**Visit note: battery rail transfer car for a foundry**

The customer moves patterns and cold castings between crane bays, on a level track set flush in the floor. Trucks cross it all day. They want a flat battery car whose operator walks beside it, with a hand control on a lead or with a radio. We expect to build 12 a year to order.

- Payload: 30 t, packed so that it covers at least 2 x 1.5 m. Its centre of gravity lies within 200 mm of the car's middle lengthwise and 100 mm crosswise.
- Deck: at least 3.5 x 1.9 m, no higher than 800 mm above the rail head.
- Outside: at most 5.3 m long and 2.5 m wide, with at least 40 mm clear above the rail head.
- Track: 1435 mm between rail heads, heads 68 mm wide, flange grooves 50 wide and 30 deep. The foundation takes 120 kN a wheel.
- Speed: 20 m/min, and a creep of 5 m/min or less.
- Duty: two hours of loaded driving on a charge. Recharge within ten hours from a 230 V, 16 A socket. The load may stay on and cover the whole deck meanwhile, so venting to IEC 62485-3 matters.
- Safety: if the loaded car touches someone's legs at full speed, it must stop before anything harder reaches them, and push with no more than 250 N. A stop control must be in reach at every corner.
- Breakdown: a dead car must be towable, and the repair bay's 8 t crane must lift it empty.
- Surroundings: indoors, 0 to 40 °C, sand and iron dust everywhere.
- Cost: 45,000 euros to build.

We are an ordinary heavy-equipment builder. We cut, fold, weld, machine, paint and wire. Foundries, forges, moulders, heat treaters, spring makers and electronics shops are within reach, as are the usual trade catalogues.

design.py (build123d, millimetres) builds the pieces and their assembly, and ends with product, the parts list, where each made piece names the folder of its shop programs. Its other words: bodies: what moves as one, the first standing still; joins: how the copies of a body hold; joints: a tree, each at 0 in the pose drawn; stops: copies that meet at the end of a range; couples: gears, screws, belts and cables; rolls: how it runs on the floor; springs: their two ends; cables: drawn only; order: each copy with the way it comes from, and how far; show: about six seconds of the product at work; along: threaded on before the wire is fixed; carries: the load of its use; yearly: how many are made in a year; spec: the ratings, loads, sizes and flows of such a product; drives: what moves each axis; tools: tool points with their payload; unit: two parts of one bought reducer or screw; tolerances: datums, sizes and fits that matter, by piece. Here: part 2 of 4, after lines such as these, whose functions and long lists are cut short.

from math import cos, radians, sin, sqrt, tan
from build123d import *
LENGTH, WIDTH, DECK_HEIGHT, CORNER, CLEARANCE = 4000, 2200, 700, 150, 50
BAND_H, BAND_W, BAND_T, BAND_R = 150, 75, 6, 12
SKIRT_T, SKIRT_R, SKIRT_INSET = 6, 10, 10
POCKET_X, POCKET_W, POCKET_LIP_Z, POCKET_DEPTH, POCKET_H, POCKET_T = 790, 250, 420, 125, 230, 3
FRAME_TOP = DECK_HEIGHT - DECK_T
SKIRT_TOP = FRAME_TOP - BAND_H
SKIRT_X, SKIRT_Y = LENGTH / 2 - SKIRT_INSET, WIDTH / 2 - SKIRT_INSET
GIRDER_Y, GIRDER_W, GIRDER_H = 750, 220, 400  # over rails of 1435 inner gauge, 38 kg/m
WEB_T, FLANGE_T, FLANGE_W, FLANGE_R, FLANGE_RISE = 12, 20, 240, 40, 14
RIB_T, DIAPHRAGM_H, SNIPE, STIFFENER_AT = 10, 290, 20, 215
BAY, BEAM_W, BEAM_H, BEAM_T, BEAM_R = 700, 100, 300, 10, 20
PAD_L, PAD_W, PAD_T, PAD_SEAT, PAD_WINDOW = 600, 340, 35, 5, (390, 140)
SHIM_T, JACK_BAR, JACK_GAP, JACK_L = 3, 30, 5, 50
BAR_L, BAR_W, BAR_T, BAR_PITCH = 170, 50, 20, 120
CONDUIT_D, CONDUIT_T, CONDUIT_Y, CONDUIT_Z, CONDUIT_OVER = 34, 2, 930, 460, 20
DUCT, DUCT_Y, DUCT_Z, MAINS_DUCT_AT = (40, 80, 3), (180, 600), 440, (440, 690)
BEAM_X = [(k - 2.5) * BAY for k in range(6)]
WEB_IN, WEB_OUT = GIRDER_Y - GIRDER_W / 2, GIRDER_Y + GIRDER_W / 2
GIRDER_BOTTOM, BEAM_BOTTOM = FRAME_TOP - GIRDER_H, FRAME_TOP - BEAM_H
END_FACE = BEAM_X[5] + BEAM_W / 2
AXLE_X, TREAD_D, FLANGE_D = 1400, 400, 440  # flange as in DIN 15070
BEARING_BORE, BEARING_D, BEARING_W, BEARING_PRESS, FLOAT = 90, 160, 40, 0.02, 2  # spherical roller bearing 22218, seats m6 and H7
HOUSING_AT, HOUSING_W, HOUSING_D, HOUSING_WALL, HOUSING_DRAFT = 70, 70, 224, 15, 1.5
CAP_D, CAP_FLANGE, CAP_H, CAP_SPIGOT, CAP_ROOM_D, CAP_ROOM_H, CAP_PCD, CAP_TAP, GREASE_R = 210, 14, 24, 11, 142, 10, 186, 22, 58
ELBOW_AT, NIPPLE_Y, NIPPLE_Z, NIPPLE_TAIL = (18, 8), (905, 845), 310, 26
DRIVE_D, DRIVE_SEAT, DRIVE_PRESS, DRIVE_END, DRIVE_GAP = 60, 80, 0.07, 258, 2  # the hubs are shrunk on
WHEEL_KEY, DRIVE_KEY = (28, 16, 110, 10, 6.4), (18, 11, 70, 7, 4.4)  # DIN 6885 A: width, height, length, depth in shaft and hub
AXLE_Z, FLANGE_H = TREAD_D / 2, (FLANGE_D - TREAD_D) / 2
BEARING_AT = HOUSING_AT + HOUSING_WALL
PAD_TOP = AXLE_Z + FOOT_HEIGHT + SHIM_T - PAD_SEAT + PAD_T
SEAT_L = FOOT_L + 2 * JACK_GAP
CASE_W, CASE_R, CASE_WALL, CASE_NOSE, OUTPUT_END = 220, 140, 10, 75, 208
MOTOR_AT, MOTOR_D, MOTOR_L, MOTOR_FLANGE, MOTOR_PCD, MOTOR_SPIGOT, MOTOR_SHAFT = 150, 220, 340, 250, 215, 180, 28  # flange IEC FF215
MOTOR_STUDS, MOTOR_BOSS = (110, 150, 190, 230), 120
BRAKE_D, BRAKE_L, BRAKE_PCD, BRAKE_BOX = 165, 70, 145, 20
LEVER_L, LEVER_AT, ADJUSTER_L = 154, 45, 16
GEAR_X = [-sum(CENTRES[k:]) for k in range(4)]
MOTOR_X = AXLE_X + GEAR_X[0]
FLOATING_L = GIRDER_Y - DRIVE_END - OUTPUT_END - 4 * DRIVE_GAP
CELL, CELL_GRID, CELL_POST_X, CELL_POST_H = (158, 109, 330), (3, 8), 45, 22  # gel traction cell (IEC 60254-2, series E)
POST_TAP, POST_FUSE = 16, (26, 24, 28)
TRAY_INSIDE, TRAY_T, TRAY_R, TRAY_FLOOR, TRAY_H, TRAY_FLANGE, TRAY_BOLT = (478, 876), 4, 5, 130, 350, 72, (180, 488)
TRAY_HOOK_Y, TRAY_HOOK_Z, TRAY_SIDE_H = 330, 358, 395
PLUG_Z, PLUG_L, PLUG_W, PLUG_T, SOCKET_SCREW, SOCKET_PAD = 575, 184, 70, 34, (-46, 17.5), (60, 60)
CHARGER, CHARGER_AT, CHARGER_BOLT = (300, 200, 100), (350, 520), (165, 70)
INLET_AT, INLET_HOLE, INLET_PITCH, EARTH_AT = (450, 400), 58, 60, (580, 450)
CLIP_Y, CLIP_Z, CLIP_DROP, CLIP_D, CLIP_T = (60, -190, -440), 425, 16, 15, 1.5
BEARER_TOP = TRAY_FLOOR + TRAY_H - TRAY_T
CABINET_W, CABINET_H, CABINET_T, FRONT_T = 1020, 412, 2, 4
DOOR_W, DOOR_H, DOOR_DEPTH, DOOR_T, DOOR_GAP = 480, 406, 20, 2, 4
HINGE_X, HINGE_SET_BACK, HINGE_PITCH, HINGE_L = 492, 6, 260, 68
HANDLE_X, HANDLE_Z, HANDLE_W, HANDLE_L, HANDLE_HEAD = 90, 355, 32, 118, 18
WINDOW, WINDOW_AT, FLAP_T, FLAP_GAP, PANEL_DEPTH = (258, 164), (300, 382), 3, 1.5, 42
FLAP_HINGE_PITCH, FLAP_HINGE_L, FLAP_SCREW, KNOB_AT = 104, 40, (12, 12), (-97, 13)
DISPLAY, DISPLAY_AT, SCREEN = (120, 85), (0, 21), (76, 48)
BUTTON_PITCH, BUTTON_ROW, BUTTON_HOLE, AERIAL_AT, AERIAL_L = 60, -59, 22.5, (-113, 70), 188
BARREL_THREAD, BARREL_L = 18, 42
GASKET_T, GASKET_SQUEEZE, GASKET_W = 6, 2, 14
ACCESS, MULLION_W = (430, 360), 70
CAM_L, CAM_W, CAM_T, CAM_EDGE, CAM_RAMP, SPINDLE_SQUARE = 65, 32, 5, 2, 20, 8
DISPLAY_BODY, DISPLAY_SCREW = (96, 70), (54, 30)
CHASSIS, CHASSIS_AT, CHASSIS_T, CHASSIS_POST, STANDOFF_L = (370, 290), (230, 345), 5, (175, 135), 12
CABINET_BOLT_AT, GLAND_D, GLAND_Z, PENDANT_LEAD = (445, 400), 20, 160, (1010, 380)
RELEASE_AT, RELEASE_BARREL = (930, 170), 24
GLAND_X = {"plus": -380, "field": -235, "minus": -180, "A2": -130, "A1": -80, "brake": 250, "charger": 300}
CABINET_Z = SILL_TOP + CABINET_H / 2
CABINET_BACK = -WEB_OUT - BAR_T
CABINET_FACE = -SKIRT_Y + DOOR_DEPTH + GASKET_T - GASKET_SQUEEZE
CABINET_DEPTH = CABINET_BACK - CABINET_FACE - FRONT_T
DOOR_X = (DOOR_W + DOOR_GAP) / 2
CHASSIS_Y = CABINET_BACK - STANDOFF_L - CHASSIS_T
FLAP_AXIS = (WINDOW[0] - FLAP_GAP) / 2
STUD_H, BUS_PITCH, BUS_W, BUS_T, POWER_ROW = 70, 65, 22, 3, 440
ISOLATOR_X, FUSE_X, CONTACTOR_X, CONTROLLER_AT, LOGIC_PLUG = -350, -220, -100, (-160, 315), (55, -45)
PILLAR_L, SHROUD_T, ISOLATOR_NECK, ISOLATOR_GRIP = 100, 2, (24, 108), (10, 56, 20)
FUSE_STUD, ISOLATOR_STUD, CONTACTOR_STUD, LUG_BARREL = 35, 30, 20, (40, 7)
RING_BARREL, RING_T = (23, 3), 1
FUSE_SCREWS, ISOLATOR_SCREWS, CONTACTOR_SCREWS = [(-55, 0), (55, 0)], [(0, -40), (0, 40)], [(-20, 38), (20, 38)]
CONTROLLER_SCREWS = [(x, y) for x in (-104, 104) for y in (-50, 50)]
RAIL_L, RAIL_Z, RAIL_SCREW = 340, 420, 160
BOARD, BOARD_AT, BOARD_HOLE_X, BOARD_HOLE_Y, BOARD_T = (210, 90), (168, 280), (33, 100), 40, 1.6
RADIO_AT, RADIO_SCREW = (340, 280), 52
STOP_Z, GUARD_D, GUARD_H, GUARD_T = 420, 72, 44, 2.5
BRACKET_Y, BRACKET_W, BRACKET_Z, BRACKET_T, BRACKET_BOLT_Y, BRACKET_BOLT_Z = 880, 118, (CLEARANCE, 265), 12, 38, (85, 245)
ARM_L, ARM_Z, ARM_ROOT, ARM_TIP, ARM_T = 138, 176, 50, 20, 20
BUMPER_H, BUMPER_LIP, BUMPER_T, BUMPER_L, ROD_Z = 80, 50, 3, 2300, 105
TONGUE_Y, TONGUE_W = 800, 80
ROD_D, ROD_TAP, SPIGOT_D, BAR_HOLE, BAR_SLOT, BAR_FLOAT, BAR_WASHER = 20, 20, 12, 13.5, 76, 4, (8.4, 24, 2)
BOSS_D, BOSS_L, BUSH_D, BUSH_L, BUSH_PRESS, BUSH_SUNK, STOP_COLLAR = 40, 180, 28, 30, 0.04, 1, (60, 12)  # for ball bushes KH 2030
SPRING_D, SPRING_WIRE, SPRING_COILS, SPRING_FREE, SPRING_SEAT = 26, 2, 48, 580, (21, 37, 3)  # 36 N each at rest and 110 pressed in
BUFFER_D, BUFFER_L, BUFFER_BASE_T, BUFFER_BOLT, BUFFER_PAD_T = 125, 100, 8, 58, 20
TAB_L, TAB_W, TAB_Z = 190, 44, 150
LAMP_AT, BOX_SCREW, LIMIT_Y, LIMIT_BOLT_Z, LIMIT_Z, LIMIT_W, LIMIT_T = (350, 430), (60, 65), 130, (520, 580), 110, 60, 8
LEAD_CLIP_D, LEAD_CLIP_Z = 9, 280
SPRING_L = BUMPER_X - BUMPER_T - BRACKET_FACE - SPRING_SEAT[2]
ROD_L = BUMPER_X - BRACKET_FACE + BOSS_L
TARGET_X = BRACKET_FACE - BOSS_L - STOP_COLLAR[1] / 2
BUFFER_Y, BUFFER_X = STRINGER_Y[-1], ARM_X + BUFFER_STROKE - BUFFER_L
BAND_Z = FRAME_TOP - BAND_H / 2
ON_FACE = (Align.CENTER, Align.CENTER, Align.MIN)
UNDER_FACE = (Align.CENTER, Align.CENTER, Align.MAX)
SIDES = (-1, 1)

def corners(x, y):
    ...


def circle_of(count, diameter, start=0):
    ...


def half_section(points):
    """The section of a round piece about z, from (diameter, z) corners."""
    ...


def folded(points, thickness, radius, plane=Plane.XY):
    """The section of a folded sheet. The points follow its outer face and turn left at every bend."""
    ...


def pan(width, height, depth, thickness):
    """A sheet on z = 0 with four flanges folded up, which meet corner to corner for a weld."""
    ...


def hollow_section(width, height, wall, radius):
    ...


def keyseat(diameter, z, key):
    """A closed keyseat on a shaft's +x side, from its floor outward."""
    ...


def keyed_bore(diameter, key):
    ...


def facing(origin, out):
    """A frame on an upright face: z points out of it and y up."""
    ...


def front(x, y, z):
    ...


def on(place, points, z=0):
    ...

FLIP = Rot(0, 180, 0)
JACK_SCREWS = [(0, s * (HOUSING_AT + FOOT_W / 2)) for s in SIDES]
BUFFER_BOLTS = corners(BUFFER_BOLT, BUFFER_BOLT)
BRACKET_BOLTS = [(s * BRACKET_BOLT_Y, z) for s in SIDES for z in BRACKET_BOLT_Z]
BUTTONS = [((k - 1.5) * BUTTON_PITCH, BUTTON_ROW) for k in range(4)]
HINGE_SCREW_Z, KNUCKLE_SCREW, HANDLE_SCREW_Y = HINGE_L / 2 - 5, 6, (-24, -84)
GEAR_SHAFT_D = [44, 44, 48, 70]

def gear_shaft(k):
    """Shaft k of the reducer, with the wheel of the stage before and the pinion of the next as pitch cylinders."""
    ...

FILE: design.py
def make_reducer_third_shaft():
    return gear_shaft(2)


def make_reducer_output():
    with BuildPart() as shaft:
        add(gear_shaft(3))
        Cylinder(GEAR_SHAFT_D[3] / 2, 2 * (OUTPUT_END - DRIVE_SEAT))
        Cylinder((DRIVE_D + DRIVE_PRESS) / 2, 2 * OUTPUT_END)
        for s in SIDES:
            extrude(keyseat(DRIVE_D, s * (OUTPUT_END - DRIVE_SEAT / 2), DRIVE_KEY), DRIVE_KEY[1], mode=Mode.SUBTRACT)
    return shaft.part


def make_motor_frame():
    """Flange shield, yoke with four poles, brush band and four terminal studs."""
    with BuildPart() as frame:
        revolve(half_section([(35.1, -4), (MOTOR_SPIGOT, -4), (MOTOR_SPIGOT, 0), (MOTOR_FLANGE, 0), (MOTOR_FLANGE, 14), (176, 14), (176, 60), (MOTOR_D, 72), (MOTOR_D, 250), (MOTOR_D + 5, 250),
                              (MOTOR_D + 5, 310), (MOTOR_D, 310), (MOTOR_D, MOTOR_L - 8), (MOTOR_D - 16, MOTOR_L), (35.1, MOTOR_L), (35.1, MOTOR_L - 24), (196, MOTOR_L - 24), (196, 80), (156, 66), (156, 22), (35.1, 22)]), Axis.Z)
        with BuildSketch(Plane.XY.offset(95)):
            Circle(100)
            Circle(64, mode=Mode.SUBTRACT)
            Rectangle(MOTOR_D, 30, mode=Mode.SUBTRACT)
            Rectangle(30, MOTOR_D, mode=Mode.SUBTRACT)
        extrude(amount=130)
        with Locations((0, 0, 280)):
            with PolarLocations(70, 4, 45):  # brushes in their holders
                Box(58, 20, 30)
        with Locations(*[Location((0, MOTOR_BOSS, z), (-90, 0, 0)) for z in MOTOR_STUDS]):
            Cylinder(11, 12, align=UNDER_FACE)
            Cylinder(8 / 2, 16, align=ON_FACE)
        with Locations(*circle_of(4, MOTOR_PCD, 45)):
            Hole(13.5 / 2, 14)
        with Locations(*on(Pos(0, 0, MOTOR_L), circle_of(3, BRAKE_PCD, 30))):
            Hole(8 / 2, 18)
    return frame.part


def make_motor_armature():
    with BuildPart() as armature:
        revolve(half_section([(0, -60), (MOTOR_SHAFT, -60), (MOTOR_SHAFT, -4), (35, -4), (35, 22.2), (44, 22.2), (44, 60), (110, 70), (126, 95), (126, 225), (110, 250), (81, 250), (81, 305), (44, 305),
                              (44, MOTOR_L - 24.2), (35, MOTOR_L - 24.2), (35, MOTOR_L + 2), (MOTOR_SHAFT, MOTOR_L + 2), (MOTOR_SHAFT, MOTOR_L + 36), (0, MOTOR_L + 36)]), Axis.Z)
        with Locations((MOTOR_SHAFT / 2, 0, -33), (MOTOR_SHAFT / 2, 0, MOTOR_L + 19)):  # keys for reducer and brake
            Box(6, 8, 32)
    return armature.part


def make_brake_magnet():
    """Friction plate, sprung armature plate and coil, with the lever of the hand release and the abutment for its cable."""
    with BuildPart() as brake:
        revolve(half_section([(60, 0), (BRAKE_D, 0), (BRAKE_D, BRAKE_L - 4), (BRAKE_D - 8, BRAKE_L), (60, BRAKE_L), (60, 18.2), (128, 18.2), (128, 7.8), (60, 7.8)]), Axis.Z)
        with Locations((2 - BRAKE_D / 2, 0, LEVER_AT)):
            Box(LEVER_L - BRAKE_D / 2 + 12, 16, 8, align=(Align.MAX, Align.CENTER, Align.CENTER))
        with Locations((8 - BRAKE_D / 2, 0, BRAKE_L)):
            Box(LEVER_L - BRAKE_D / 2 + 20, 24, 6, align=(Align.MAX, Align.CENTER, Align.MAX))
        with Locations((-LEVER_L, 0, BRAKE_L)):
            Cylinder(6, ADJUSTER_L, align=ON_FACE)
        with Locations((-LEVER_L, 0, BRAKE_L + ADJUSTER_L)):
            Hole(3 / 2, ADJUSTER_L + 7)
        with Locations((0, BRAKE_D / 2 + BRAKE_BOX, LEVER_AT)):  # terminals
            Box(30, BRAKE_BOX + 4, 30, align=(Align.CENTER, Align.MAX, Align.CENTER))
        with Locations(*circle_of(3, BRAKE_PCD, 30)):
            Hole(9 / 2)
    return brake.part


def make_brake_disc():
    with BuildPart() as disc:
        revolve(half_section([(0, 2), (52, 2), (52, 8), (124, 8), (124, 18), (52, 18), (52, 34), (0, 34)]), Axis.Z)
        extrude(keyed_bore(MOTOR_SHAFT, (8, 7, 32, 4, 3.3)), 40, mode=Mode.SUBTRACT)
    return disc.part


# Battery

def make_battery_tray():
    half = TRAY_INSIDE[0] / 2 + TRAY_T
    with BuildPart() as tray:
        extrude(folded([(-half, TRAY_SIDE_H), (-half, 0), (half, 0), (half, TRAY_SIDE_H)], TRAY_T, TRAY_R, Plane.XZ), TRAY_INSIDE[1] / 2, both=True)
        with Locations(*[Location((0, s * TRAY_HOOK_Y, TRAY_HOOK_Z), (0, 90, 0)) for s in SIDES]):  # for lifting hooks, above the cells
            Hole(30 / 2)
    return tray.part


def make_tray_end():
    with BuildPart() as end:
        extrude(folded([(TRAY_FLANGE, 0), (0, 0), (0, -TRAY_H - TRAY_T - 4)], TRAY_T, TRAY_R, Plane.YZ), TRAY_INSIDE[0] / 2 + TRAY_T + 4, both=True)
        with Locations(*[(s * TRAY_BOLT[0], TRAY_BOLT[1] - TRAY_INSIDE[1] / 2) for s in SIDES]):
            Hole(13.5 / 2, TRAY_T + 1)
    return end.part


def make_cell():
    with BuildPart() as cell:
        with BuildSketch():
            RectangleRounded(CELL[0] - 0.4, CELL[1] - 0.4, 6)
        extrude(amount=CELL[2])
        chamfer(cell.edges().group_by(Axis.Z)[0], 4)
        with Locations((-CELL_POST_X, 0, CELL[2]), (CELL_POST_X, 0, CELL[2])):
            Cylinder(13, CELL_POST_H, align=ON_FACE)
        with Locations(*[(s * CELL_POST_X, 0, CELL[2] + CELL_POST_H) for s in SIDES]):  # M10 for the insulated links
            Hole(10 / 2, POST_TAP)
        with Locations((0, 0, CELL[2])):  # safety valve
            Cylinder(17, 12, align=ON_FACE)
    return cell.part


def make_battery_fuse():
    """Screws into the plus post, so that no length of cable is unfused."""
    with BuildPart() as fuse:
        Box(*POST_FUSE, align=ON_FACE)
        fillet(fuse.edges().filter_by(Axis.Z), 3)
        Cylinder(10 / 2, POST_TAP - 2, align=UNDER_FACE)
    return fuse.part


def connector_half(side):
    """The socket is screwed to the frame; the plug hangs on the battery's cables and pulls off along x."""
    with BuildPart() as half:
        with Locations((side * PLUG_L / 4, 0)):
            Box(PLUG_L / 2, PLUG_W, PLUG_T, align=ON_FACE)
        fillet(half.edges().filter_by(Axis.X), 5)
        with Locations((0, 0, 5)):
            Box(32, PLUG_W - 10, PLUG_T - 10, align=ON_FACE, mode=Mode.ADD if side > 0 else Mode.SUBTRACT)
        with Locations(*[(-side * SOCKET_SCREW[0], s * SOCKET_SCREW[1]) for s in SIDES]):
            Hole(7 / 2)
    return half.part


def make_battery_socket():
    return connector_half(-1)


def make_battery_plug():
    return connector_half(1)


def make_charger():
    with BuildPart() as charger:
        Box(*CHARGER, align=ON_FACE)
        with Locations((0, 0, CHARGER[2])):
            with GridLocations(20, 1, 13, 1):
                Box(12, CHARGER[1], 40, mode=Mode.SUBTRACT)
        Box(2 * CHARGER_BOLT[0] + 24, CHARGER[1], 4, align=ON_FACE)
        with Locations(*corners(*CHARGER_BOLT)):
            Hole(9 / 2)
    return charger.part


def make_mains_inlet():
    with BuildPart() as inlet:
        with BuildSketch():
            RectangleRounded(INLET_PITCH + 15, INLET_PITCH + 15, 6)
        extrude(amount=5)
        revolve(half_section([(0, -50), (50, -50), (56, -10), (56, 5), (62, 5), (62, 16), (0, 18)]), Axis.Z)
        with Locations(*corners(INLET_PITCH / 2, INLET_PITCH / 2)):
            Hole(5.5 / 2)
    return inlet.part


# Cabinet. The shell and the doors lie with their outer face on z = 0 and their flanges up.

def make_cabinet_shell():
    with BuildPart() as shell:
        add(pan(CABINET_W, CABINET_H, CABINET_DEPTH, CABINET_T))
        with Locations(*[(x, GLAND_Z - CABINET_Z) for x in GLAND_X.values()]):
            Hole((GLAND_D + 0.5) / 2, CABINET_T + 1)
        with Locations(*[(s * CABINET_BOLT_AT[0], CABINET_BOLT_AT[1] - CABINET_Z + k * BAR_PITCH / 2) for s, k in corners(1, 1)]):
            Hole(11 / 2, CABINET_T + 1)
        with Locations(*[(s * CHASSIS_AT[0] + x, CHASSIS_AT[1] - CABINET_Z + z) for s in SIDES for x, z in corners(*CHASSIS_POST)]):
            Hole(8.7 / 2, CABINET_T + 1)
        with Locations(*[Location((s * CABINET_W / 2, z - CABINET_Z, y + CABINET_BACK), (0, 90, 0)) for s, y, z in [*SIDE_GLANDS, (1, *RELEASE_AT)]]):
            Hole((GLAND_D + 0.5) / 2, CABINET_T + 1)
    return shell.part


SIDE_GLANDS = [(-1, CONDUIT_Y, CONDUIT_Z), (1, CONDUIT_Y, CONDUIT_Z), (1, *PENDANT_LEAD)]
HINGES = [(s * HINGE_X, k * HINGE_PITCH / 2) for s, k in corners(1, 1)]


def make_cabinet_front():
    with BuildPart() as frame:
        with BuildSketch():
            RectangleRounded(CABINET_W, CABINET_H, 2)
            with GridLocations(ACCESS[0] + MULLION_W, 1, 2, 1):
                RectangleRounded(*ACCESS, 8, mode=Mode.SUBTRACT)
        extrude(amount=FRONT_T)
        with Locations(*[(x, z + s * HINGE_SCREW_Z) for x, z in HINGES for s in SIDES]):
            Hole(4 / 2)
    return frame.part


def make_door_gasket():
    with BuildPart() as gasket:
        with BuildSketch():
            RectangleRounded(DOOR_W + 2, DOOR_H + 2, 2)
            RectangleRounded(DOOR_W + 2 - 2 * GASKET_W, DOOR_H + 2 - 2 * GASKET_W, 4, mode=Mode.SUBTRACT)
        extrude(amount=GASKET_T)
    return gasket.part


def on_door(side, x, z):
    """A place on a door's face, from the car's x and z. The door's own x runs the other way."""
    return (side * DOOR_X - x, z - CABINET_Z)


def door(side):
    with BuildPart() as leaf:
        add(pan(DOOR_W, DOOR_H, DOOR_DEPTH, DOOR_T))
        with Locations(on_door(side, side * HANDLE_X, HANDLE_Z)):
            Hole(BUTTON_HOLE / 2, DOOR_T + 1)
        with Locations(*[on_door(side, side * HANDLE_X, HANDLE_Z + z) for z in HANDLE_SCREW_Y]):
            Hole(4.5 / 2, DOOR_T + 1)
        with Locations(*[Location((-side * DOOR_W / 2, k * HINGE_PITCH / 2 + s * KNUCKLE_SCREW, HINGE_SET_BACK + KNUCKLE_SCREW), (0, 90, 0)) for k, s in corners(1, 1)]):
            Hole(4.5 / 2, DOOR_T + 1)
    return leaf.part


def make_left_door():
    return door(-1)


def flap_screws(side):
    """The screws of both flap hinges, from the window's middle: side 1 on the door, -1 on the flap."""
    return [(FLAP_AXIS + side * FLAP_SCREW[0], k * FLAP_HINGE_PITCH / 2 + s * FLAP_SCREW[1]) for k, s in corners(1, 1)]


def make_right_door():
    with BuildPart() as leaf:
        add(door(1))
        with BuildSketch():
            with Locations(on_door(1, *WINDOW_AT)):
                RectangleRounded(*WINDOW, 2)
        extrude(amount=DOOR_T, mode=Mode.SUBTRACT)
        with Locations(*[on_door(1, WINDOW_AT[0] + x, WINDOW_AT[1] + z) for x, z in flap_screws(1)]):
            Hole(3.4 / 2, DOOR_T + 1)
    return leaf.part


def make_control_panel():
    """A pan behind the window, so that the controls lie under the flap."""
    with BuildPart() as panel:
        add(pan(WINDOW[0] + 2 * DOOR_T + 2, WINDOW[1] + 2 * DOOR_T + 2, PANEL_DEPTH - DOOR_T, DOOR_T))
        with Locations(DISPLAY_AT):
            Box(DISPLAY_BODY[0] + 1, DISPLAY_BODY[1] + 1, 2 * DOOR_T + 1, mode=Mode.SUBTRACT)
            with Locations(*corners(*DISPLAY_SCREW)):
                Hole(3.4 / 2, DOOR_T + 1)
        with Locations(*BUTTONS):
            Hole(BUTTON_HOLE / 2, DOOR_T + 1)
        with Locations(AERIAL_AT):
            Hole(6.5 / 2, DOOR_T + 1)
        with Locations(KNOB_AT):
            Hole(4.5 / 2, DOOR_T + 1)
    return panel.part


def make_window_flap():
    with BuildPart() as flap:
        with BuildSketch():
            RectangleRounded(WINDOW[0] - 2 * FLAP_GAP, WINDOW[1] - 2 * FLAP_GAP, 2)
        extrude(amount=FLAP_T)
        with Locations(*flap_screws(-1)):
            Hole(3.6 / 2)
        with Locations(KNOB_AT):
            Hole(4.6 / 2)
    return flap.part


def cam_blank():
    with BuildPart() as blank:
        with BuildSketch():
            with Locations((CAM_L / 2 - 6, 0)):
                RectangleRounded(CAM_L + 12, CAM_W, 6)
            Rectangle(SPINDLE_SQUARE + 0.3, SPINDLE_SQUARE + 0.3, mode=Mode.SUBTRACT)
        extrude(amount=CAM_T)
    return blank.part


def make_latch_cam():
    """Either edge is a ramp that draws the door onto its gasket."""
    with BuildPart() as cam:
        add(cam_blank())
        for s in SIDES:
            split(bisect_by=Plane((0, s * CAM_W / 2, CAM_EDGE), z_dir=(0, s * sin(radians(CAM_RAMP)), cos(radians(CAM_RAMP)))), keep=Keep.BOTTOM)
    return cam.part


def chassis(side, holes):
    """A plate that carries the switchgear behind one door; holes are (diameter, x, z) in the car's coordinates."""
    with BuildPart() as plate:
        with BuildSketch():
            RectangleRounded(*CHASSIS, 5)
        extrude(amount=CHASSIS_T)
        with Locations(*corners(*CHASSIS_POST)):
            Hole(6.6 / 2)
        for d, x, z in holes:
            with Locations((x - side * CHASSIS_AT[0], z - CHASSIS_AT[1])):
                Hole(d / 2)
    return plate.part


POWER_SCREWS = [(x + u, z + v) for (x, z), screws in (((FUSE_X, POWER_ROW), FUSE_SCREWS), ((ISOLATOR_X, POWER_ROW), ISOLATOR_SCREWS), ((CONTACTOR_X, POWER_ROW), CONTACTOR_SCREWS),
                                                      (CONTROLLER_AT, CONTROLLER_SCREWS)) for u, v in screws]
CONTROL_SCREWS = [(x + s * half, z) for x, z, half in ((CHASSIS_AT[0], RAIL_Z, RAIL_SCREW), (*RADIO_AT, RADIO_SCREW)) for s in SIDES]
BOARD_HOLES = [p for x in BOARD_HOLE_X for p in corners(x, BOARD_HOLE_Y)]
BOARD_SCREWS = [(BOARD_AT[0] + x, BOARD_AT[1] + z) for x, z in BOARD_HOLES]


def make_power_chassis():
    return chassis(-1, [(5, *p) for p in POWER_SCREWS])


def make_control_chassis():
    return chassis(1, [(5, *p) for p in CONTROL_SCREWS] + [(4.2, *p) for p in BOARD_SCREWS])


def make_power_shroud():
    """Covers the studs and bus bars; only the isolator's grip comes through."""
    with BuildPart() as shroud:
        with BuildSketch():
            RectangleRounded(*CHASSIS, 5)
            with Locations((ISOLATOR_X + CHASSIS_AT[0], POWER_ROW - CHASSIS_AT[1])):
                Circle(ISOLATOR_NECK[0] / 2 + 1, mode=Mode.SUBTRACT)
                RectangleRounded(ISOLATOR_GRIP[0] + 1.5, ISOLATOR_GRIP[1] + 4, 2, mode=Mode.SUBTRACT)
        extrude(amount=SHROUD_T)
        with Locations(*corners(*CHASSIS_POST)):
            Hole(6.6 / 2)
    return shroud.part


def make_bus_bar():
    with BuildPart() as bar:
        with BuildSketch():
            SlotCenterToCenter(BUS_PITCH, BUS_W)
        extrude(amount=BUS_T)
        with GridLocations(BUS_PITCH, 1, 2, 1):
            Hole(8.5 / 2)
    return bar.part


def make_relay_board():
    with BuildPart() as board:
        with BuildSketch():
            Rectangle(*BOARD)
        extrude(amount=BOARD_T)
        with Locations(*BOARD_HOLES):
            Hole(3.2 / 2)
    return board.part


# Bumpers

def make_bumper_plate():
    with BuildPart() as plate:
        with BuildSketch():
            with Locations((0, sum(BRACKET_Z) / 2)):
                RectangleRounded(BRACKET_W, BRACKET_Z[1] - BRACKET_Z[0], 6)
        extrude(amount=BRACKET_T)
        with Locations(*BRACKET_BOLTS):
            Hole(11 / 2)
        with Locations((0, ROD_Z)):
            Hole((BOSS_D + 0.4) / 2)
    return plate.part


def make_guide_boss():
    """Flush with the plate's face and welded behind it, it holds two ball bushes far apart in one bore."""
    with BuildPart() as boss:
        Cylinder(BOSS_D / 2, BOSS_L, align=UNDER_FACE)
        Hole(BUSH_D / 2)
    return boss.part


def make_bumper_arm():
    """Shields rod and spring from above."""
    with BuildPart() as arm:
        with BuildSketch() as side:
            Polygon((0, 0), (ARM_L, 0), (ARM_L, ARM_TIP), (0, ARM_ROOT), align=None)
            fillet(side.vertices().group_by(Axis.X)[-1], 4)
        extrude(amount=ARM_T)
    return arm.part


def make_bumper_bar():
    """Lies with its face on z = 0. Its flanges are short, so that the springs hold it upright."""
    top = CLEARANCE + BUMPER_H
    with BuildPart() as bar:
        outline = [(CLEARANCE, BUMPER_LIP), (CLEARANCE, 0), (top, 0), (top, BUMPER_LIP)]
        extrude(folded(outline, BUMPER_T, BUMPER_T, Plane.YZ), BUMPER_L / 2, both=True)
        with BuildSketch(Plane.XZ.offset(-top)) as tongues:  # beside the springs; they meet the plates when the face is level with the arms' tips
            with Locations(*[(s * TONGUE_Y, BUMPER_LIP) for s in SIDES]):
                Rectangle(TONGUE_W, ARM_L - BUMPER_LIP, align=(Align.CENTER, Align.MIN))
            fillet(tongues.vertices().group_by(Axis.Y)[-1], 4)
        extrude(amount=BUMPER_T)
        with BuildSketch():
            with Locations((-BRACKET_Y, ROD_Z)):
                Circle(BAR_HOLE / 2)
            with Locations((BRACKET_Y, ROD_Z)):  # takes up 6 of welding and 25 when one end goes in alone
                SlotOverall(BAR_SLOT, BAR_HOLE)
        extrude(amount=BUMPER_T, mode=Mode.SUBTRACT)
    return bar.part


ROD_SHOULDER = ROD_L - BUMPER_T - BAR_FLOAT
ROD_PROFILE = [(ROD_D - 2, 0), (ROD_D, 1), (ROD_D, ROD_SHOULDER - 1), (ROD_D - 2, ROD_SHOULDER), (SPIGOT_D, ROD_SHOULDER), (SPIGOT_D, ROD_L)]


def make_bumper_rod():
    """Ground shaft, h6. The bar floats on its spigot, so that a push at one end does not jam it."""
    with BuildPart() as rod:
        revolve(half_section([(0, 0), *ROD_PROFILE, (0, ROD_L)]), Axis.Z)
        with Locations((0, 0, 0), (0, 0, ROD_L)):
            Hole(8 / 2, ROD_TAP)
            Hole(6.8 / 2, ROD_TAP + 5)
    return rod.part


def make_guide_bush():
    bore, outside = ROD_D + 0.05, BUSH_D + BUSH_PRESS
    with BuildPart() as bush:
        revolve(half_section([(bore, 0), (outside - 2, 0), (outside, 1), (outside, BUSH_L - 1), (outside - 2, BUSH_L), (bore, BUSH_L)]), Axis.Z)
    return bush.part


def make_buffer_base():
    with BuildPart() as base:
        with BuildSketch():
            RectangleRounded(BAND_H, BAND_H, 10)
        extrude(amount=BUFFER_BASE_T)
        with Locations(*BUFFER_BOLTS):
            Hole(13.5 / 2)
    return base.part


def make_buffer():
    """Two of them take the 2.4 kJ of the loaded car at full speed before the arms are met."""
    with BuildPart() as buffer:
        revolve(half_section([(0, BUFFER_BASE_T), (BUFFER_D, BUFFER_BASE_T), (BUFFER_D - 12, BUFFER_L), (0, BUFFER_L)]), Axis.Z)
        fillet(buffer.edges().group_by(Axis.Z)[-1], 18)
    return buffer.part


def make_stop_collar():
    """Holds the bar against its springs, and is the target of the bumper switch. Its rim keeps boss and rod out of the switch's range."""
    with BuildPart() as collar:
        Cylinder(STOP_COLLAR[0] / 2, STOP_COLLAR[1], align=ON_FACE)
        Hole(9 / 2)
    return collar.part


def make_bumper_spring():
    with BuildPart() as spring:
        Cylinder(SPRING_D / 2, SPRING_L, align=ON_FACE)
        Hole(SPRING_D / 2 - SPRING_WIRE)
    return spring.part


def make_switch_tab():
    with BuildPart() as tab:
        Box(TAB_L, TAB_W, SKIRT_T, align=(Align.MAX, Align.CENTER, Align.MIN))
        with Locations((TARGET_X - SKIRT_X + SKIRT_T, 0)):
            Hole(18.5 / 2)
    return tab.part


def make_limit_bracket():
    with BuildPart() as strap:
        with BuildSketch():
            with Locations((0, (LIMIT_BOLT_Z[1] + LIMIT_Z - 10) / 2)):
                RectangleRounded(LIMIT_W, LIMIT_BOLT_Z[1] - LIMIT_Z + 70, 5)
            with Locations(*[(0, z) for z in LIMIT_BOLT_Z]):
                SlotOverall(30, 9, rotation=90, mode=Mode.SUBTRACT)
        extrude(amount=LIMIT_T)
        with Locations((0, LIMIT_Z - 20), (0, LIMIT_Z + 20)):
            Hole(5 / 2)
        with Locations((0, LEAD_CLIP_Z)):
            Hole(6 / 2)
    return strap.part


# Bought fittings. Those on a panel stand on its face at z = 0.

HINGE_REACH = CABINET_FACE + SKIRT_Y - HINGE_SET_BACK
KNUCKLE_REACH = HINGE_X - DOOR_X - DOOR_W / 2
CAM_AT = -(CABINET_FACE + SKIRT_Y + FRONT_T + 0.1)


def make_hinge_base():
    with BuildPart() as base:
        with BuildSketch():
            Circle(7)
            Rectangle(14, HINGE_REACH, align=(Align.CENTER, Align.MIN))
        extrude(amount=22, both=True)
        Box(20, 2 * HINGE_REACH - 6, 24.4, mode=Mode.SUBTRACT)
        Cylinder(3, 44)
        with Locations((0, HINGE_REACH - 1.5)):
            Box(16, 3, HINGE_L)
        with Locations(*[Location((0, HINGE_REACH, s * HINGE_SCREW_Z), (90, 0, 0)) for s in SIDES]):
            Hole(4.5 / 2, 4)
    return base.part


def make_hinge_knuckle():
    with BuildPart() as knuckle:
        with BuildSketch():
            Circle(7)
            with Locations((-KNUCKLE_REACH / 2, 4.5)):
                Rectangle(KNUCKLE_REACH, 13)
            Circle(3.05, mode=Mode.SUBTRACT)
        extrude(amount=12, both=True)
        with Locations(*[Location((-KNUCKLE_REACH, KNUCKLE_SCREW, s * KNUCKLE_SCREW), (0, 90, 0)) for s in SIDES]):
            Hole(4 / 2, 8)
    return knuckle.part


def make_handle_plate():
    with BuildPart() as plate:
        with BuildSketch():
            with Locations((0, HANDLE_HEAD - HANDLE_L / 2)):
                RectangleRounded(HANDLE_W, HANDLE_L, 7)
        extrude(amount=7)
        fillet(plate.edges().group_by(Axis.Z)[-1], 2)
        Cylinder(11, 18, align=UNDER_FACE)
        Hole(6.05)
        with Locations(*[(0, y) for y in HANDLE_SCREW_Y]):
            Hole(4 / 2, 6)
    return plate.part


def make_handle_lever():
    with BuildPart() as lever:
        with BuildSketch(Plane.XY.offset(7.1)):
            with Locations((0, HANDLE_HEAD - HANDLE_L / 2)):
                RectangleRounded(HANDLE_W - 9, HANDLE_L - 10, 6)
        extrude(amount=7)
        fillet(lever.edges().group_by(Axis.Z)[-1], 3)
        with Locations((0, HANDLE_HEAD - HANDLE_L + 22, 14.1)):  # lock barrel
            Hole(7, 1.5)
            Box(1.5, 8, 8, mode=Mode.SUBTRACT)
        revolve(half_section([(0, 8), (12, 8), (12, -18.1), (16, -18.1), (16, CAM_AT), (0, CAM_AT)]), Axis.Z)
        with Locations((0, 0, CAM_AT)):
            Box(SPINDLE_SQUARE, SPINDLE_SQUARE, CAM_T - 0.3, align=UNDER_FACE)
        with Locations((0, 0, CAM_AT - CAM_T)):
            Hole(5 / 2, 12)
    return lever.part


def flap_hinge_leaf(side):
    """One leaf of the flap's butt hinge, whose pin runs along y, 3 above the face."""
    with BuildPart() as leaf:
        with Locations((side * 10, 0)):
            Box(17, FLAP_HINGE_L, 1.5, align=ON_FACE)
        with Locations(Location((0, 0, 3), (90, 0, 0))):
            Cylinder(3, FLAP_HINGE_L)
            if side > 0:
                Cylinder(3.2, 16.4, mode=Mode.SUBTRACT)
                Cylinder(1.5, FLAP_HINGE_L)
            else:
                with Locations((0, 0, -18), (0, 0, 18)):
                    Cylinder(3.2, 20, mode=Mode.SUBTRACT)
                Cylinder(1.55, FLAP_HINGE_L, mode=Mode.SUBTRACT)
        with Locations(*[(side * FLAP_SCREW[0], s * FLAP_SCREW[1]) for s in SIDES]):
            Hole(3.4 / 2)
    return leaf.part


def make_flap_hinge_fixed():
    return flap_hinge_leaf(1)


def make_flap_hinge_moving():
    return flap_hinge_leaf(-1)


def make_flap_knob():
    with BuildPart() as knob:
        revolve(half_section([(0, -8), (4, -8), (4, 0), (14, 0), (14, 2), (9, 4), (9, 8), (18, 11), (18, 14), (14, 16), (0, 16)]), Axis.Z)
    return knob.part


def make_flap_strike():
    with BuildPart() as strike:
        Cylinder(8, 8, align=UNDER_FACE)
        Hole(4 / 2, 7)
    return strike.part


def make_magnet_catch():
    with BuildPart() as catch:
        Box(18, 44, PANEL_DEPTH - DOOR_T - FLAP_T - 8, align=ON_FACE)
        fillet(catch.edges().filter_by(Axis.Z), 3)
        Hole(4 / 2, 10)
    return catch.part


def make_display_case():
    with BuildPart() as display:
        with BuildSketch():
            RectangleRounded(*DISPLAY, 3)
        extrude(amount=8)
        chamfer(display.edges().group_by(Axis.Z)[-1], 1.5)
        Box(*DISPLAY_BODY, 36, align=UNDER_FACE)
        with Locations((0, 0, 8)):
            Box(SCREEN[0] + 16, SCREEN[1] + 20, 2, mode=Mode.SUBTRACT)
            Box(*SCREEN, 6, mode=Mode.SUBTRACT)
        with Locations(*corners(*DISPLAY_SCREW)):
            Hole(3 / 2, 6)
    return display.part


def make_display_screen():
    with BuildPart() as screen:
        with Locations((0, 0, 5)):
            Box(*SCREEN, 2, align=ON_FACE)
    return screen.part


def operator(head, grip=None):
    """A one-piece 22 mm control (IEC 60947-5-1): head, threaded barrel, and the contacts with their terminals behind it."""
    with BuildPart() as control:
        revolve(half_section([(0, -BARREL_L), (21, -BARREL_L), (21, -BARREL_THREAD), (22, -BARREL_THREAD), (22, 0), *head, (0, head[-1][1])]), Axis.Z)
        if grip:
            with Locations((0, 0, head[-1][1])):
                Box(*grip, align=ON_FACE)
            fillet(control.edges().group_by(Axis.Z)[-1].filter_by(Axis.X), 4)
    return control.part


def make_key_switch():
    return operator([(29, 0), (29, 7), (26, 10), (16, 10), (16, 13)], (3, 22, 22))


def make_selector():
    return operator([(29, 0), (29, 7), (26, 10), (23, 10), (23, 14)], (7, 26, 12))


def make_push_button():
    return operator([(29, 0), (29, 8), (27, 10), (23, 10), (23, 8), (21, 8), (21, 12), (18, 13)])


def make_stop_button():
    return operator([(30, 0), (30, 8), (22, 8), (22, 14), (40, 14), (40, 21), (34, 26), (20, 28)])


def make_warning_lamp():
    return operator([(90, 0), (90, 14), (84, 16), (80, 34), (62, 48), (30, 55)])


def make_ring_nut():
    """Screws onto a barrel from behind the panel."""
    with BuildPart() as ring:
        Cylinder(15, 9, align=UNDER_FACE)
        Hole(22 / 2)
        with PolarLocations(15, 6):
            Box(3, 3, 18, mode=Mode.SUBTRACT)
    return ring.part


def make_stop_guard():
    with BuildPart() as guard:
        revolve(half_section([(BUTTON_HOLE, 0), (GUARD_D - 10, 0), (GUARD_D, 5), (GUARD_D, GUARD_H), (GUARD_D - 2 * GUARD_T, GUARD_H), (GUARD_D - 2 * GUARD_T, 6), (GUARD_D - 12, GUARD_T), (BUTTON_HOLE, GUARD_T)]), Axis.Z)
        with BuildSketch(Plane.YZ):
            with Locations((0, GUARD_H)):  # finger gaps
                RectangleRounded(34, 58, 8)
        extrude(amount=GUARD_D, both=True, mode=Mode.SUBTRACT)
    return guard.part

def make_aerial():
    with BuildPart() as aerial:
        revolve(half_section([(0, -10), (6, -10), (6, 0), (18, 0), (18, 6), (13, 8), (13, 30), (0, 30)]), Axis.Z)
        with Locations(Location((0, 0, 23), (0, 90, 0))):
            Cylinder(5.5, 45, align=ON_FACE)
            Cone(4, 2.5, AERIAL_L, align=ON_FACE)
    return aerial.part


def make_pendant():
    with BuildPart() as pendant:
        Box(170, 66, 44, align=ON_FACE)
        fillet(pendant.edges(), 8)
        stop, *keys = GridLocations(38, 1, 4, 1).local_locations
        with Locations(*[key * Pos(0, 0, 44) for key in keys]):  # forward and reverse, each in two steps, and horn
            Cylinder(13, 5, align=ON_FACE)
        with Locations(stop * Pos(0, 0, 44)):  # latching mushroom
            Cylinder(9, 8, align=ON_FACE)
            with Locations((0, 0, 8)):
                Cone(15, 12, 8, align=ON_FACE)
        with Locations(Location((85, 0, 22), (0, 90, 0))):
            Cone(11, 6, 18, align=ON_FACE)
    return pendant.part


def make_release_handle():
    """Pulled and turned, it holds the brake off for towing, and opens the stop chain."""
    with BuildPart() as handle:
        revolve(half_section([(0, -RELEASE_BARREL), (12, -RELEASE_BARREL), (12, -16), (GLAND_D, -16), (GLAND_D, 0), (30, 0), (30, 22), (10, 24), (10, 50), (0, 50)]), Axis.Z)
        with Locations(Location((0, 0, 52), (90, 0, 0))):
            Cylinder(7, 56)
    return handle.part


def make_shroud_pillar():
    with BuildPart() as pillar:
        extrude(hexagon(10), PILLAR_L)
        Cylinder(6 / 2, 12, align=UNDER_FACE)
        with Locations((0, 0, PILLAR_L)):
            Hole(6 / 2, 14)
    return pillar.part


def make_gland():
    with BuildPart() as gland:
        revolve(half_section([(0, -10), (GLAND_D, -10), (GLAND_D, 0), (23, 6), (23, 20), (17, 27), (0, 27)]), Axis.Z)
        extrude(hexagon(24), 6)
        Hole(13 / 2)
    return gland.part


def grommet(wall):
    with BuildPart() as ring:
        revolve(half_section([(11, 2), (26, 2), (26, 0), (20, 0), (20, -wall), (23, -wall), (21, -wall - 2), (11, -wall - 2)]), Axis.Z)
    return ring.part


def p_clip(outside):
    with BuildPart() as clip:
        with BuildSketch(Plane.YZ):
            with Locations((-CLIP_DROP, outside / 2)):
                Circle(outside / 2)
                Circle(outside / 2 - CLIP_T, mode=Mode.SUBTRACT)
            with Locations((-CLIP_DROP, 0)):
                Rectangle(CLIP_DROP + 8, CLIP_T - 0.1, align=(Align.MIN, Align.MIN))
        extrude(amount=7, both=True)
        Hole(6.6 / 2)
    return clip.part


def make_cable_clip():
    return p_clip(CLIP_D)


def make_lead_clip():
    return p_clip(LEAD_CLIP_D)


def make_conduit_bush():
    """Keeps the tube's edge from chafing the cable."""
    bore = CONDUIT_D - 2 * CONDUIT_T
    with BuildPart() as bush:
        revolve(half_section([(bore - 3, -10), (bore, -10), (bore, 0), (CONDUIT_D, 0), (CONDUIT_D, 3), (bore - 1, 3), (bore - 3, 2)]), Axis.Z)
    return bush.part


def make_duct_bush():
    width, height, wall = DUCT
    with BuildPart() as bush:
        extrude(hollow_section(width - 2 * wall, height - 2 * wall, 1.5, wall), -10)
        extrude(hollow_section(width - 1, height - 1, wall + 1, 2 * wall - 0.5), 3)
    return bush.part


def make_rib_grommet():
    return grommet(RIB_T)


def make_pocket_grommet():
    return grommet(POCKET_T)


def switchgear(base, body, screws, studs):
    """A unit on a flanged base, with M8 terminal studs that stand on one level for the bus bars."""
    with BuildPart() as unit:
        Box(*base, 4, align=ON_FACE)
        Box(*body, align=ON_FACE)
        fillet(unit.edges().filter_by(Axis.Z), 3)
        with Locations(*studs):
            Cylinder(9, STUD_H, align=ON_FACE)
            Cylinder(8 / 2, STUD_H + 16, align=ON_FACE)
        with Locations(*screws):
            Hole(5.5 / 2)
    return unit.part


FUSE_STUDS, ISOLATOR_STUDS, CONTACTOR_STUDS = ([(-x, 0), (x, 0)] for x in (FUSE_STUD, ISOLATOR_STUD, CONTACTOR_STUD))
CONTROLLER_STUDS = [(GLAND_X[lead] - CONTROLLER_AT[0], POWER_ROW - BUS_PITCH - CONTROLLER_AT[1]) for lead in ("A1", "A2", "minus")]


def make_fuse_holder():
    with BuildPart() as holder:
        add(switchgear((124, 44), (96, 36, 55), FUSE_SCREWS, FUSE_STUDS))
        Box(40, 24, STUD_H + 8, align=ON_FACE)
    return holder.part


def make_isolator():
    with BuildPart() as isolator:
        add(switchgear((92, 94), (84, 64, 60), ISOLATOR_SCREWS, ISOLATOR_STUDS))
        Cylinder(ISOLATOR_NECK[0] / 2, ISOLATOR_NECK[1], align=ON_FACE)
        with Locations((0, 0, ISOLATOR_NECK[1])):
            Box(*ISOLATOR_GRIP, align=ON_FACE)
    return isolator.part


def make_contactor():
    return switchgear((72, 90), (64, 60, 62), CONTACTOR_SCREWS, CONTACTOR_STUDS)


def make_cable_lug():
    with BuildPart() as lug:
        with BuildSketch():
            with Locations((0, -5)):
                SlotOverall(28, 18, rotation=90)
        extrude(amount=BUS_T)
        with Locations(Location((0, -14, LUG_BARREL[1]), (90, 0, 0))):
            Cylinder(LUG_BARREL[1], LUG_BARREL[0] - 14, align=ON_FACE)
        Hole(8.4 / 2)
    return lug.part


def make_ring_lug():
    with BuildPart() as lug:
        with BuildSketch():
            with Locations((-4, 0)):
                SlotOverall(22, 14)
        extrude(amount=RING_T)
        with Locations(Location((-11, 0, RING_BARREL[1]), (0, -90, 0))):
            Cylinder(RING_BARREL[1], RING_BARREL[0] - 11, align=ON_FACE)
        Hole(8.4 / 2)
    return lug.part


def make_motor_controller():
    with BuildPart() as controller:
        add(switchgear((222, 150), (192, 142, 55), CONTROLLER_SCREWS, CONTROLLER_STUDS))
        with Locations((GLAND_X["field"] - CONTROLLER_AT[0], CONTROLLER_STUDS[0][1], 55), (*LOGIC_PLUG, 55)):  # field and logic plugs
            Box(30, 18, 22, align=ON_FACE)
        with Locations(*[(x, y - 15) for x, y in CONTROLLER_STUDS]):  # terminal pads, with a channel that keeps the lug from turning
            Box(24, 50, STUD_H, align=ON_FACE)
            with Locations((-9.6, -17), (9.6, -17)):
                Box(4.8, 16, STUD_H + 12, align=ON_FACE)
    return controller.part


def make_mounting_rail():
    """Top-hat rail 35 x 7.5 (EN 60715)."""
    with BuildPart() as rail:
        with BuildSketch(Plane.YZ):
            half = [(13.5, 0), (13.5, 6.5), (17.5, 6.5), (17.5, 7.5), (12.5, 7.5), (12.5, 1)]
            Polygon(*half, *[(-y, z) for y, z in reversed(half)], align=None)
        extrude(amount=RAIL_L / 2, both=True)
        with GridLocations(2 * RAIL_SCREW, 1, 2, 1):
            Hole(5.5 / 2)
    return rail.part


def rail_unit(width, height, depth):
    with BuildPart() as unit:
        with BuildSketch(Plane.YZ):
            half = [(0, 7.5), (17.5, 7.5), (17.5, 6.5), (16.9, 6.5), (18, 3), (height / 2, 3), (height / 2, 0.65 * depth), (height / 2 - 14, 0.65 * depth), (height / 2 - 14, depth), (0, depth)]
            Polygon(*half, *[(-y, z) for y, z in reversed(half[1:-1])], align=None)
        extrude(amount=width / 2, both=True)
    return unit.part


def make_converter():
    return rail_unit(40, 110, 92)


def make_breaker():
    return rail_unit(36, 84, 72)


def make_charge_breaker():
    return make_breaker()


def make_safety_relay():
    return rail_unit(22.5, 100, 90)


def make_terminal_strip():
    with BuildPart() as strip:
        add(rail_unit(150, 56, 52))
        with Locations((0, 0, 52)):
            with GridLocations(6, 1, 24, 1):
                Box(1, 56, 6, mode=Mode.SUBTRACT)
    return strip.part


def flanged_box(size, flange, screws, hole):
    with BuildPart() as box:
        Box(*size, align=ON_FACE)
        fillet(box.edges().filter_by(Axis.Z), 5)
        Box(*flange, 4, align=ON_FACE)
        with Locations(*screws):
            Hole(hole / 2)
    return box.part


def make_radio_receiver():
    return flanged_box((88, 80, 40), (118, 30), [(-RADIO_SCREW, 0), (RADIO_SCREW, 0)], 5.5)


def make_junction_box():
    return flanged_box((160, 100, 60), (140, 150), [(s * BOX_SCREW[0], BOX_SCREW[1]) for s in SIDES], 6.6)


def make_limit_switch():
    with BuildPart() as switch:
        Box(40, 90, 34, align=ON_FACE)
        fillet(switch.edges().filter_by(Axis.Z), 4)
        with Locations((0, -20), (0, 20)):
            Hole(5.5 / 2)
    return switch.part


def make_bumper_switch():
    with BuildPart() as switch:
        revolve(half_section([(0, 0), (18, 0), (18, 50), (12, 50), (12, 62), (0, 62)]), Axis.Z)
    return switch.part


# Standard fasteners: a screw's head bears on z = 0, nuts and washers stand on it.

def hexagon(flats):
    with BuildSketch() as outline:
        RegularPolygon(flats / 2, 6, major_radius=False)
    return outline.sketch


HEXAGONS = {3: (5.5, 2, 2.4), 6: (10, 4, 5.2), 8: (13, 5.3, 6.8), 10: (16, 6.4, 8.4), 12: (18, 7.5, 10.8), 20: (30, 12.5, 18)}  # flats, head, nut
PAN_HEADS = {3: (5.6, 2.4), 4: (8, 3.1), 5: (9.5, 3.7), 6: (12, 4.6)}


def hex_bolt(d, length):
    with BuildPart() as bolt:
        extrude(hexagon(HEXAGONS[d][0]), HEXAGONS[d][1])
        Cylinder(d / 2, length, align=UNDER_FACE)
    return bolt.part


def socket_screw(d, length, head):
    with BuildPart() as screw:
        revolve(half_section([(0, -length), (d, -length), *head, (0, head[-1][1])]), Axis.Z)
        with BuildSketch(Plane.XY.offset(head[-1][1])):
            RegularPolygon(0.3 * d, 6, major_radius=False)
        extrude(amount=-0.4 * d, mode=Mode.SUBTRACT)
    return screw.part


def cap_screw(d, length):
    across = {5: 8.5, 6: 10, 8: 13, 10: 16}[d]
    return socket_screw(d, length, [(d, 0), (across, 0), (across, d)])


def button_screw(d, length):
    return socket_screw(d, length, [(d, 0), (1.75 * d, 0), (1.7 * d, 0.2 * d), (0.8 * d, 0.55 * d)])


def pan_screw(d, length):
    across, high = PAN_HEADS[d]
    return socket_screw(d, length, [(d, 0), (across, 0), (across, 0.45 * high), (0.6 * across, high)])


def countersunk_screw(d, length):
    return socket_screw(d, length, [(d, -0.62 * d), (2.24 * d, 0)])


def nut(d, flats=None, height=None):
    with BuildPart() as hexagon_nut:
        extrude(hexagon(flats or HEXAGONS[d][0]), height or HEXAGONS[d][2])
        Hole(d / 2)
    return hexagon_nut.part


def locking_nut(d):
    across, high = {3: (5.2, 4), 10: (15, 11.4)}[d]
    with BuildPart() as hexagon_nut:
        add(nut(d))
        Cylinder(across / 2, high, align=ON_FACE)
        Hole(d / 2)
    return hexagon_nut.part


def make_terminal_nut():
    with BuildPart() as flange_nut:
        add(nut(8, height=8))
        Cylinder(17.9 / 2, 1.5, align=ON_FACE)
        Hole(8 / 2)
    return flange_nut.part


def set_screw(d, length):
    return socket_screw(d, length, [(d, 0)])


def sleeve(bore, outside, length):
    with BuildPart() as ring:
        Cylinder(outside / 2, length, align=ON_FACE)
        Hole(bore / 2)
    return ring.part


# Where the copies stand

def standing(x, y, z):
    """A point of the car in the assembly's frame."""
    return [round(x, 2), round(y, 2), round(z + FLANGE_H, 2)]


def placed(piece, places):
    return [place * piece for place in places]


def shifted(places, *steps):
    return [place * step for place in places for step in steps]


def up(z):
    return Pos(0, 0, z)


OVER = Rot(180, 0, 0)
BEAM_Z = FRAME_TOP - BEAM_H / 2
hatches = [Pos(x, 0, FRAME_TOP) for x in (0, BAY)]
corner_plates = [facing((e * (LENGTH - CORNER) / 2, s * (WIDTH - CORNER) / 2, BAND_Z), (e, s, 0)) for e, s in corners(1, 1)]
end_faces = [facing((e * END_FACE, 0, 0), (e, 0, 0)) for e in SIDES]
end_skirts = [facing((e * SKIRT_X, 0, 0), (e, 0, 0)) for e in SIDES]
brackets = [facing((e * SKIRT_X, s * BRACKET_Y, 0), (e, 0, 0)) for e, s in corners(1, 1)]
bosses = shifted(brackets, Pos(0, ROD_Z, BRACKET_T))
buffers = [facing((e * BUFFER_X, s * BUFFER_Y, BAND_Z), (e, 0, 0)) for e, s in corners(1, 1)]
webs = [front(0, s * GIRDER_Y + k * (GIRDER_W - WEB_T) / 2 + WEB_T / 2, 0) for s, k in corners(1, 1)]
jack_bars = [facing((e * AXLE_X + k * SEAT_L / 2, s * GIRDER_Y, PAD_TOP - PAD_T - JACK_BAR / 2), (k, 0, 0)) * Rot(0, 0, 90) for e, s in corners(1, 1) for k in SIDES]
jacks = [p for bar in jack_bars for p in on(bar, JACK_SCREWS)]
nipples = [facing((e * SKIRT_X, s * y, NIPPLE_Z), (e, 0, 0)) for e, s in corners(1, 1) for y in NIPPLE_Y]
ducts = [front(e * (END_FACE + DUCT[0] / 2), s * sum(DUCT_Y) / 2, DUCT_Z) for e, s in corners(1, 1)] + [front(*MAINS_DUCT_AT, GIRDER_BOTTOM - DUCT[0] / 2) * Rot(0, 0, 90)]
bumper_switches = [Pos(e * TARGET_X, s * BRACKET_Y, ROD_Z + STOP_COLLAR[0] / 2 + 3) for e, s in corners(1, 1)]

# Wheels 1 and 2 idle, 3 and 4 are driven; odd numbers are on the cabinet's side. Each has an outer housing and then an inner one.
units = [facing((e * AXLE_X, s * GIRDER_Y, AXLE_Z), (0, s, 0)) for e, s in corners(1, 1)]
shafts = [Location(Plane((e * AXLE_X, s * GIRDER_Y, AXLE_Z), x_dir=(1, 0, 0), z_dir=(0, s, 0))) for e, s in corners(1, 1)]
housings = shifted(units, up(HOUSING_AT), FLIP * up(HOUSING_AT))
caps = [Location(Plane((e * AXLE_X, s * (GIRDER_Y + k * (HOUSING_AT + HOUSING_W)), AXLE_Z), x_dir=(e, 0, 0), z_dir=(0, s * k, 0))) for e, s in corners(1, 1) for k in (1, -1)]
elbows = shifted(caps, Pos(GREASE_R, 0, CAP_H))
through_caps = [caps[5], caps[7]]
bearings = shifted(units, up(BEARING_AT), FLIP * up(BEARING_AT + FLOAT))
washers = shifted(shafts, up(BEARING_AT + BEARING_W), OVER * up(BEARING_AT + FLOAT + BEARING_W))
floating_shafts = shifted(shafts[2:], up(-DRIVE_END - 2 * DRIVE_GAP - FLOATING_L / 2))
couplings = shifted(floating_shafts, up(FLOATING_L / 2 + DRIVE_GAP), OVER * up(FLOATING_L / 2 + DRIVE_GAP))
reducer = front(AXLE_X, 0, AXLE_Z)
motor = reducer * Pos(GEAR_X[0], 0, MOTOR_AT)
motor_studs = [Pos(MOTOR_X, -MOTOR_AT - z, AXLE_Z + MOTOR_BOSS) for z in MOTOR_STUDS]

cells = [((1 - i) * CELL[0], (j - (CELL_GRID[1] - 1) / 2) * CELL[1] * (-1) ** i) for i in range(CELL_GRID[0]) for j in range(CELL_GRID[1])]
minus_sides = [(-1) ** (k + 1) * (1 if k < CELL_GRID[1] else -1) * CELL_POST_X for k in range(len(cells))]
posts = [((x + side, y), (x - side, y)) for (x, y), side in zip(cells, minus_sides)]
POST_TOP = TRAY_FLOOR + CELL[2] + CELL_POST_H
tray_bolts = [Pos(x, y, BEARER_TOP) for x, y in corners(*TRAY_BOLT)]
battery_plug = facing((0, BAR_T - WEB_IN, PLUG_Z), (0, 1, 0))
charger = facing((BEAM_X[3] + BEAM_W / 2, *CHARGER_AT), (1, 0, 0))
socket_screws = [(SOCKET_SCREW[0], s * SOCKET_SCREW[1]) for s in SIDES]
clips = [facing((BEAM_X[3] + BEAM_W / 2, y, CLIP_Z), (1, 0, 0)) for y in CLIP_Y]
lead_clips = shifted(end_faces, Location((LIMIT_Y, LEAD_CLIP_Z, LIMIT_T), (0, 0, -90)))
earth = facing((BEAM_X[3] + BEAM_W / 2, *EARTH_AT), (1, 0, 0))
inlet = facing((INLET_AT[0], SKIRT_Y, INLET_AT[1]), (0, 1, 0))

cabinet_back, chassis_face = front(0, CABINET_BACK, 0), front(0, CHASSIS_Y, 0)
chassis_posts = [(s * CHASSIS_AT[0] + x, CHASSIS_AT[1] + z) for s in SIDES for x, z in corners(*CHASSIS_POST)]
glands = on(cabinet_back, [(x, GLAND_Z) for x in GLAND_X.values()])
glands = shifted(glands, FLIP) + [facing((s * CABINET_W / 2, -y, z), (s, 0, 0)) for s, y, z in SIDE_GLANDS]
fuse_in, fuse_out = [(FUSE_X + x, POWER_ROW) for x, _ in FUSE_STUDS]
isolator_in, isolator_out = [(ISOLATOR_X + x, POWER_ROW) for x, _ in ISOLATOR_STUDS]
contactor_in, contactor_out = [(CONTACTOR_X + x, POWER_ROW) for x, _ in CONTACTOR_STUDS]
stud_a1, stud_a2, stud_minus = [(CONTROLLER_AT[0] + x, CONTROLLER_AT[1] + z) for x, z in CONTROLLER_STUDS]
bus_bars = shifted(on(chassis_face, [isolator_out, fuse_out], STUD_H), Pos(BUS_PITCH / 2, 0)) + shifted(on(chassis_face, [stud_a1], STUD_H), Location((0, BUS_PITCH / 2, 0), (0, 0, 90)))
lugs = on(chassis_face, [isolator_in, stud_a2, stud_minus], STUD_H) + on(chassis_face, [stud_a1], STUD_H + BUS_T) + shifted(motor_studs[2:], Rot(0, 0, -90))
stud_nuts = on(chassis_face, [isolator_out, fuse_in, fuse_out, contactor_in, contactor_out], STUD_H + BUS_T) + shifted(lugs, up(BUS_T)) + shifted(motor_studs[:2], up(RING_T))
release = facing((CABINET_W / 2 - CABINET_T, -RELEASE_AT[0], RELEASE_AT[1]), (-1, 0, 0))

hinges = [Location((x, HINGE_SET_BACK - SKIRT_Y, CABINET_Z + z), (0, 180 * (x < 0), 0)) for x, z in HINGES]
handles = [front(s * HANDLE_X, -SKIRT_Y, HANDLE_Z) for s in SIDES]
window = front(WINDOW_AT[0], -SKIRT_Y, WINDOW_AT[1])
panel = window * up(DOOR_T - PANEL_DEPTH)
flap_hinges = on(window, [(FLAP_AXIS, s * FLAP_HINGE_PITCH / 2) for s in SIDES])
lamps = shifted(end_skirts, Pos(*LAMP_AT, SKIRT_T))
pocket_floor = SKIRT_TOP - POCKET_H + POCKET_T
pendant = Pos(POCKET_X - 30, -PENDANT_LEAD[0], pocket_floor)


# Cables

def via(body, point, way):
    return [body, standing(*point), [round(v, 3) for v in way]]


def run(d, colour, *points, body="frame"):
    """A cable through corner points, bent at each to 3.5 diameters."""
    line, through = [Vector(*p) for p in points], []
    ways = [(b - a).normalized() for a, b in zip(line, line[1:])]
    stations = [(line[0], ways[0])]
    for corner, before, after in zip(line[1:], ways, ways[1:]):
        reach = 3.5 * d * tan(radians(before.get_angle(after)) / 2)
        stations += [(corner - before * reach, before), (corner + after * reach, after)]
    for point, way in stations + [(line[-1], ways[-1])]:
        through.append(via(body, point, way))
    return {"d": d, "finish": f"{colour} rubber", "through": through}


def link(a, b):
    """An arch of 35 mm2 from post to post."""
    way, rise = (Vector(*b) - Vector(*a)).normalized() * cos(radians(40)), Vector(0, 0, sin(radians(40)))
    return {"d": 12, "finish": "black rubber", "through": [via("frame", (*a, POST_TOP), way + rise), via("frame", (*b, POST_TOP), way - rise)]}


def battery_cables():
    links = [link(a[1], b[0]) for a, b in zip(posts, posts[1:])]
    y, end, low, high, lug_y = BAR_T + 17 - WEB_IN, PLUG_L / 2, PLUG_Z - 15, PLUG_Z + 15, CHASSIS_Y - STUD_H - LUG_BARREL[1]
    x_minus, x_plus = GLAND_X["minus"], GLAND_X["plus"]
    return links + [
        run(12, "black", (*posts[0][0], POST_TOP), (*posts[0][0], low), (190, -470, low), (190, y, low), (end, y, low)),
        run(12, "red", (*posts[-1][1], POST_TOP + POST_FUSE[2]), (*posts[-1][1], high), (230, 250, high), (230, y, high), (end, y, high)),
        run(12, "black", (-end, y, low), (x_minus, y, low), (x_minus, y, GLAND_Z), (x_minus, lug_y, GLAND_Z), (x_minus, lug_y, stud_minus[1] - LUG_BARREL[0])),
        run(12, "red", (-end, y, high), (-275, y, high), (-275, y, GLAND_Z), (x_plus, -720, GLAND_Z), (x_plus, lug_y, GLAND_Z), (x_plus, lug_y, POWER_ROW - LUG_BARREL[0]))]
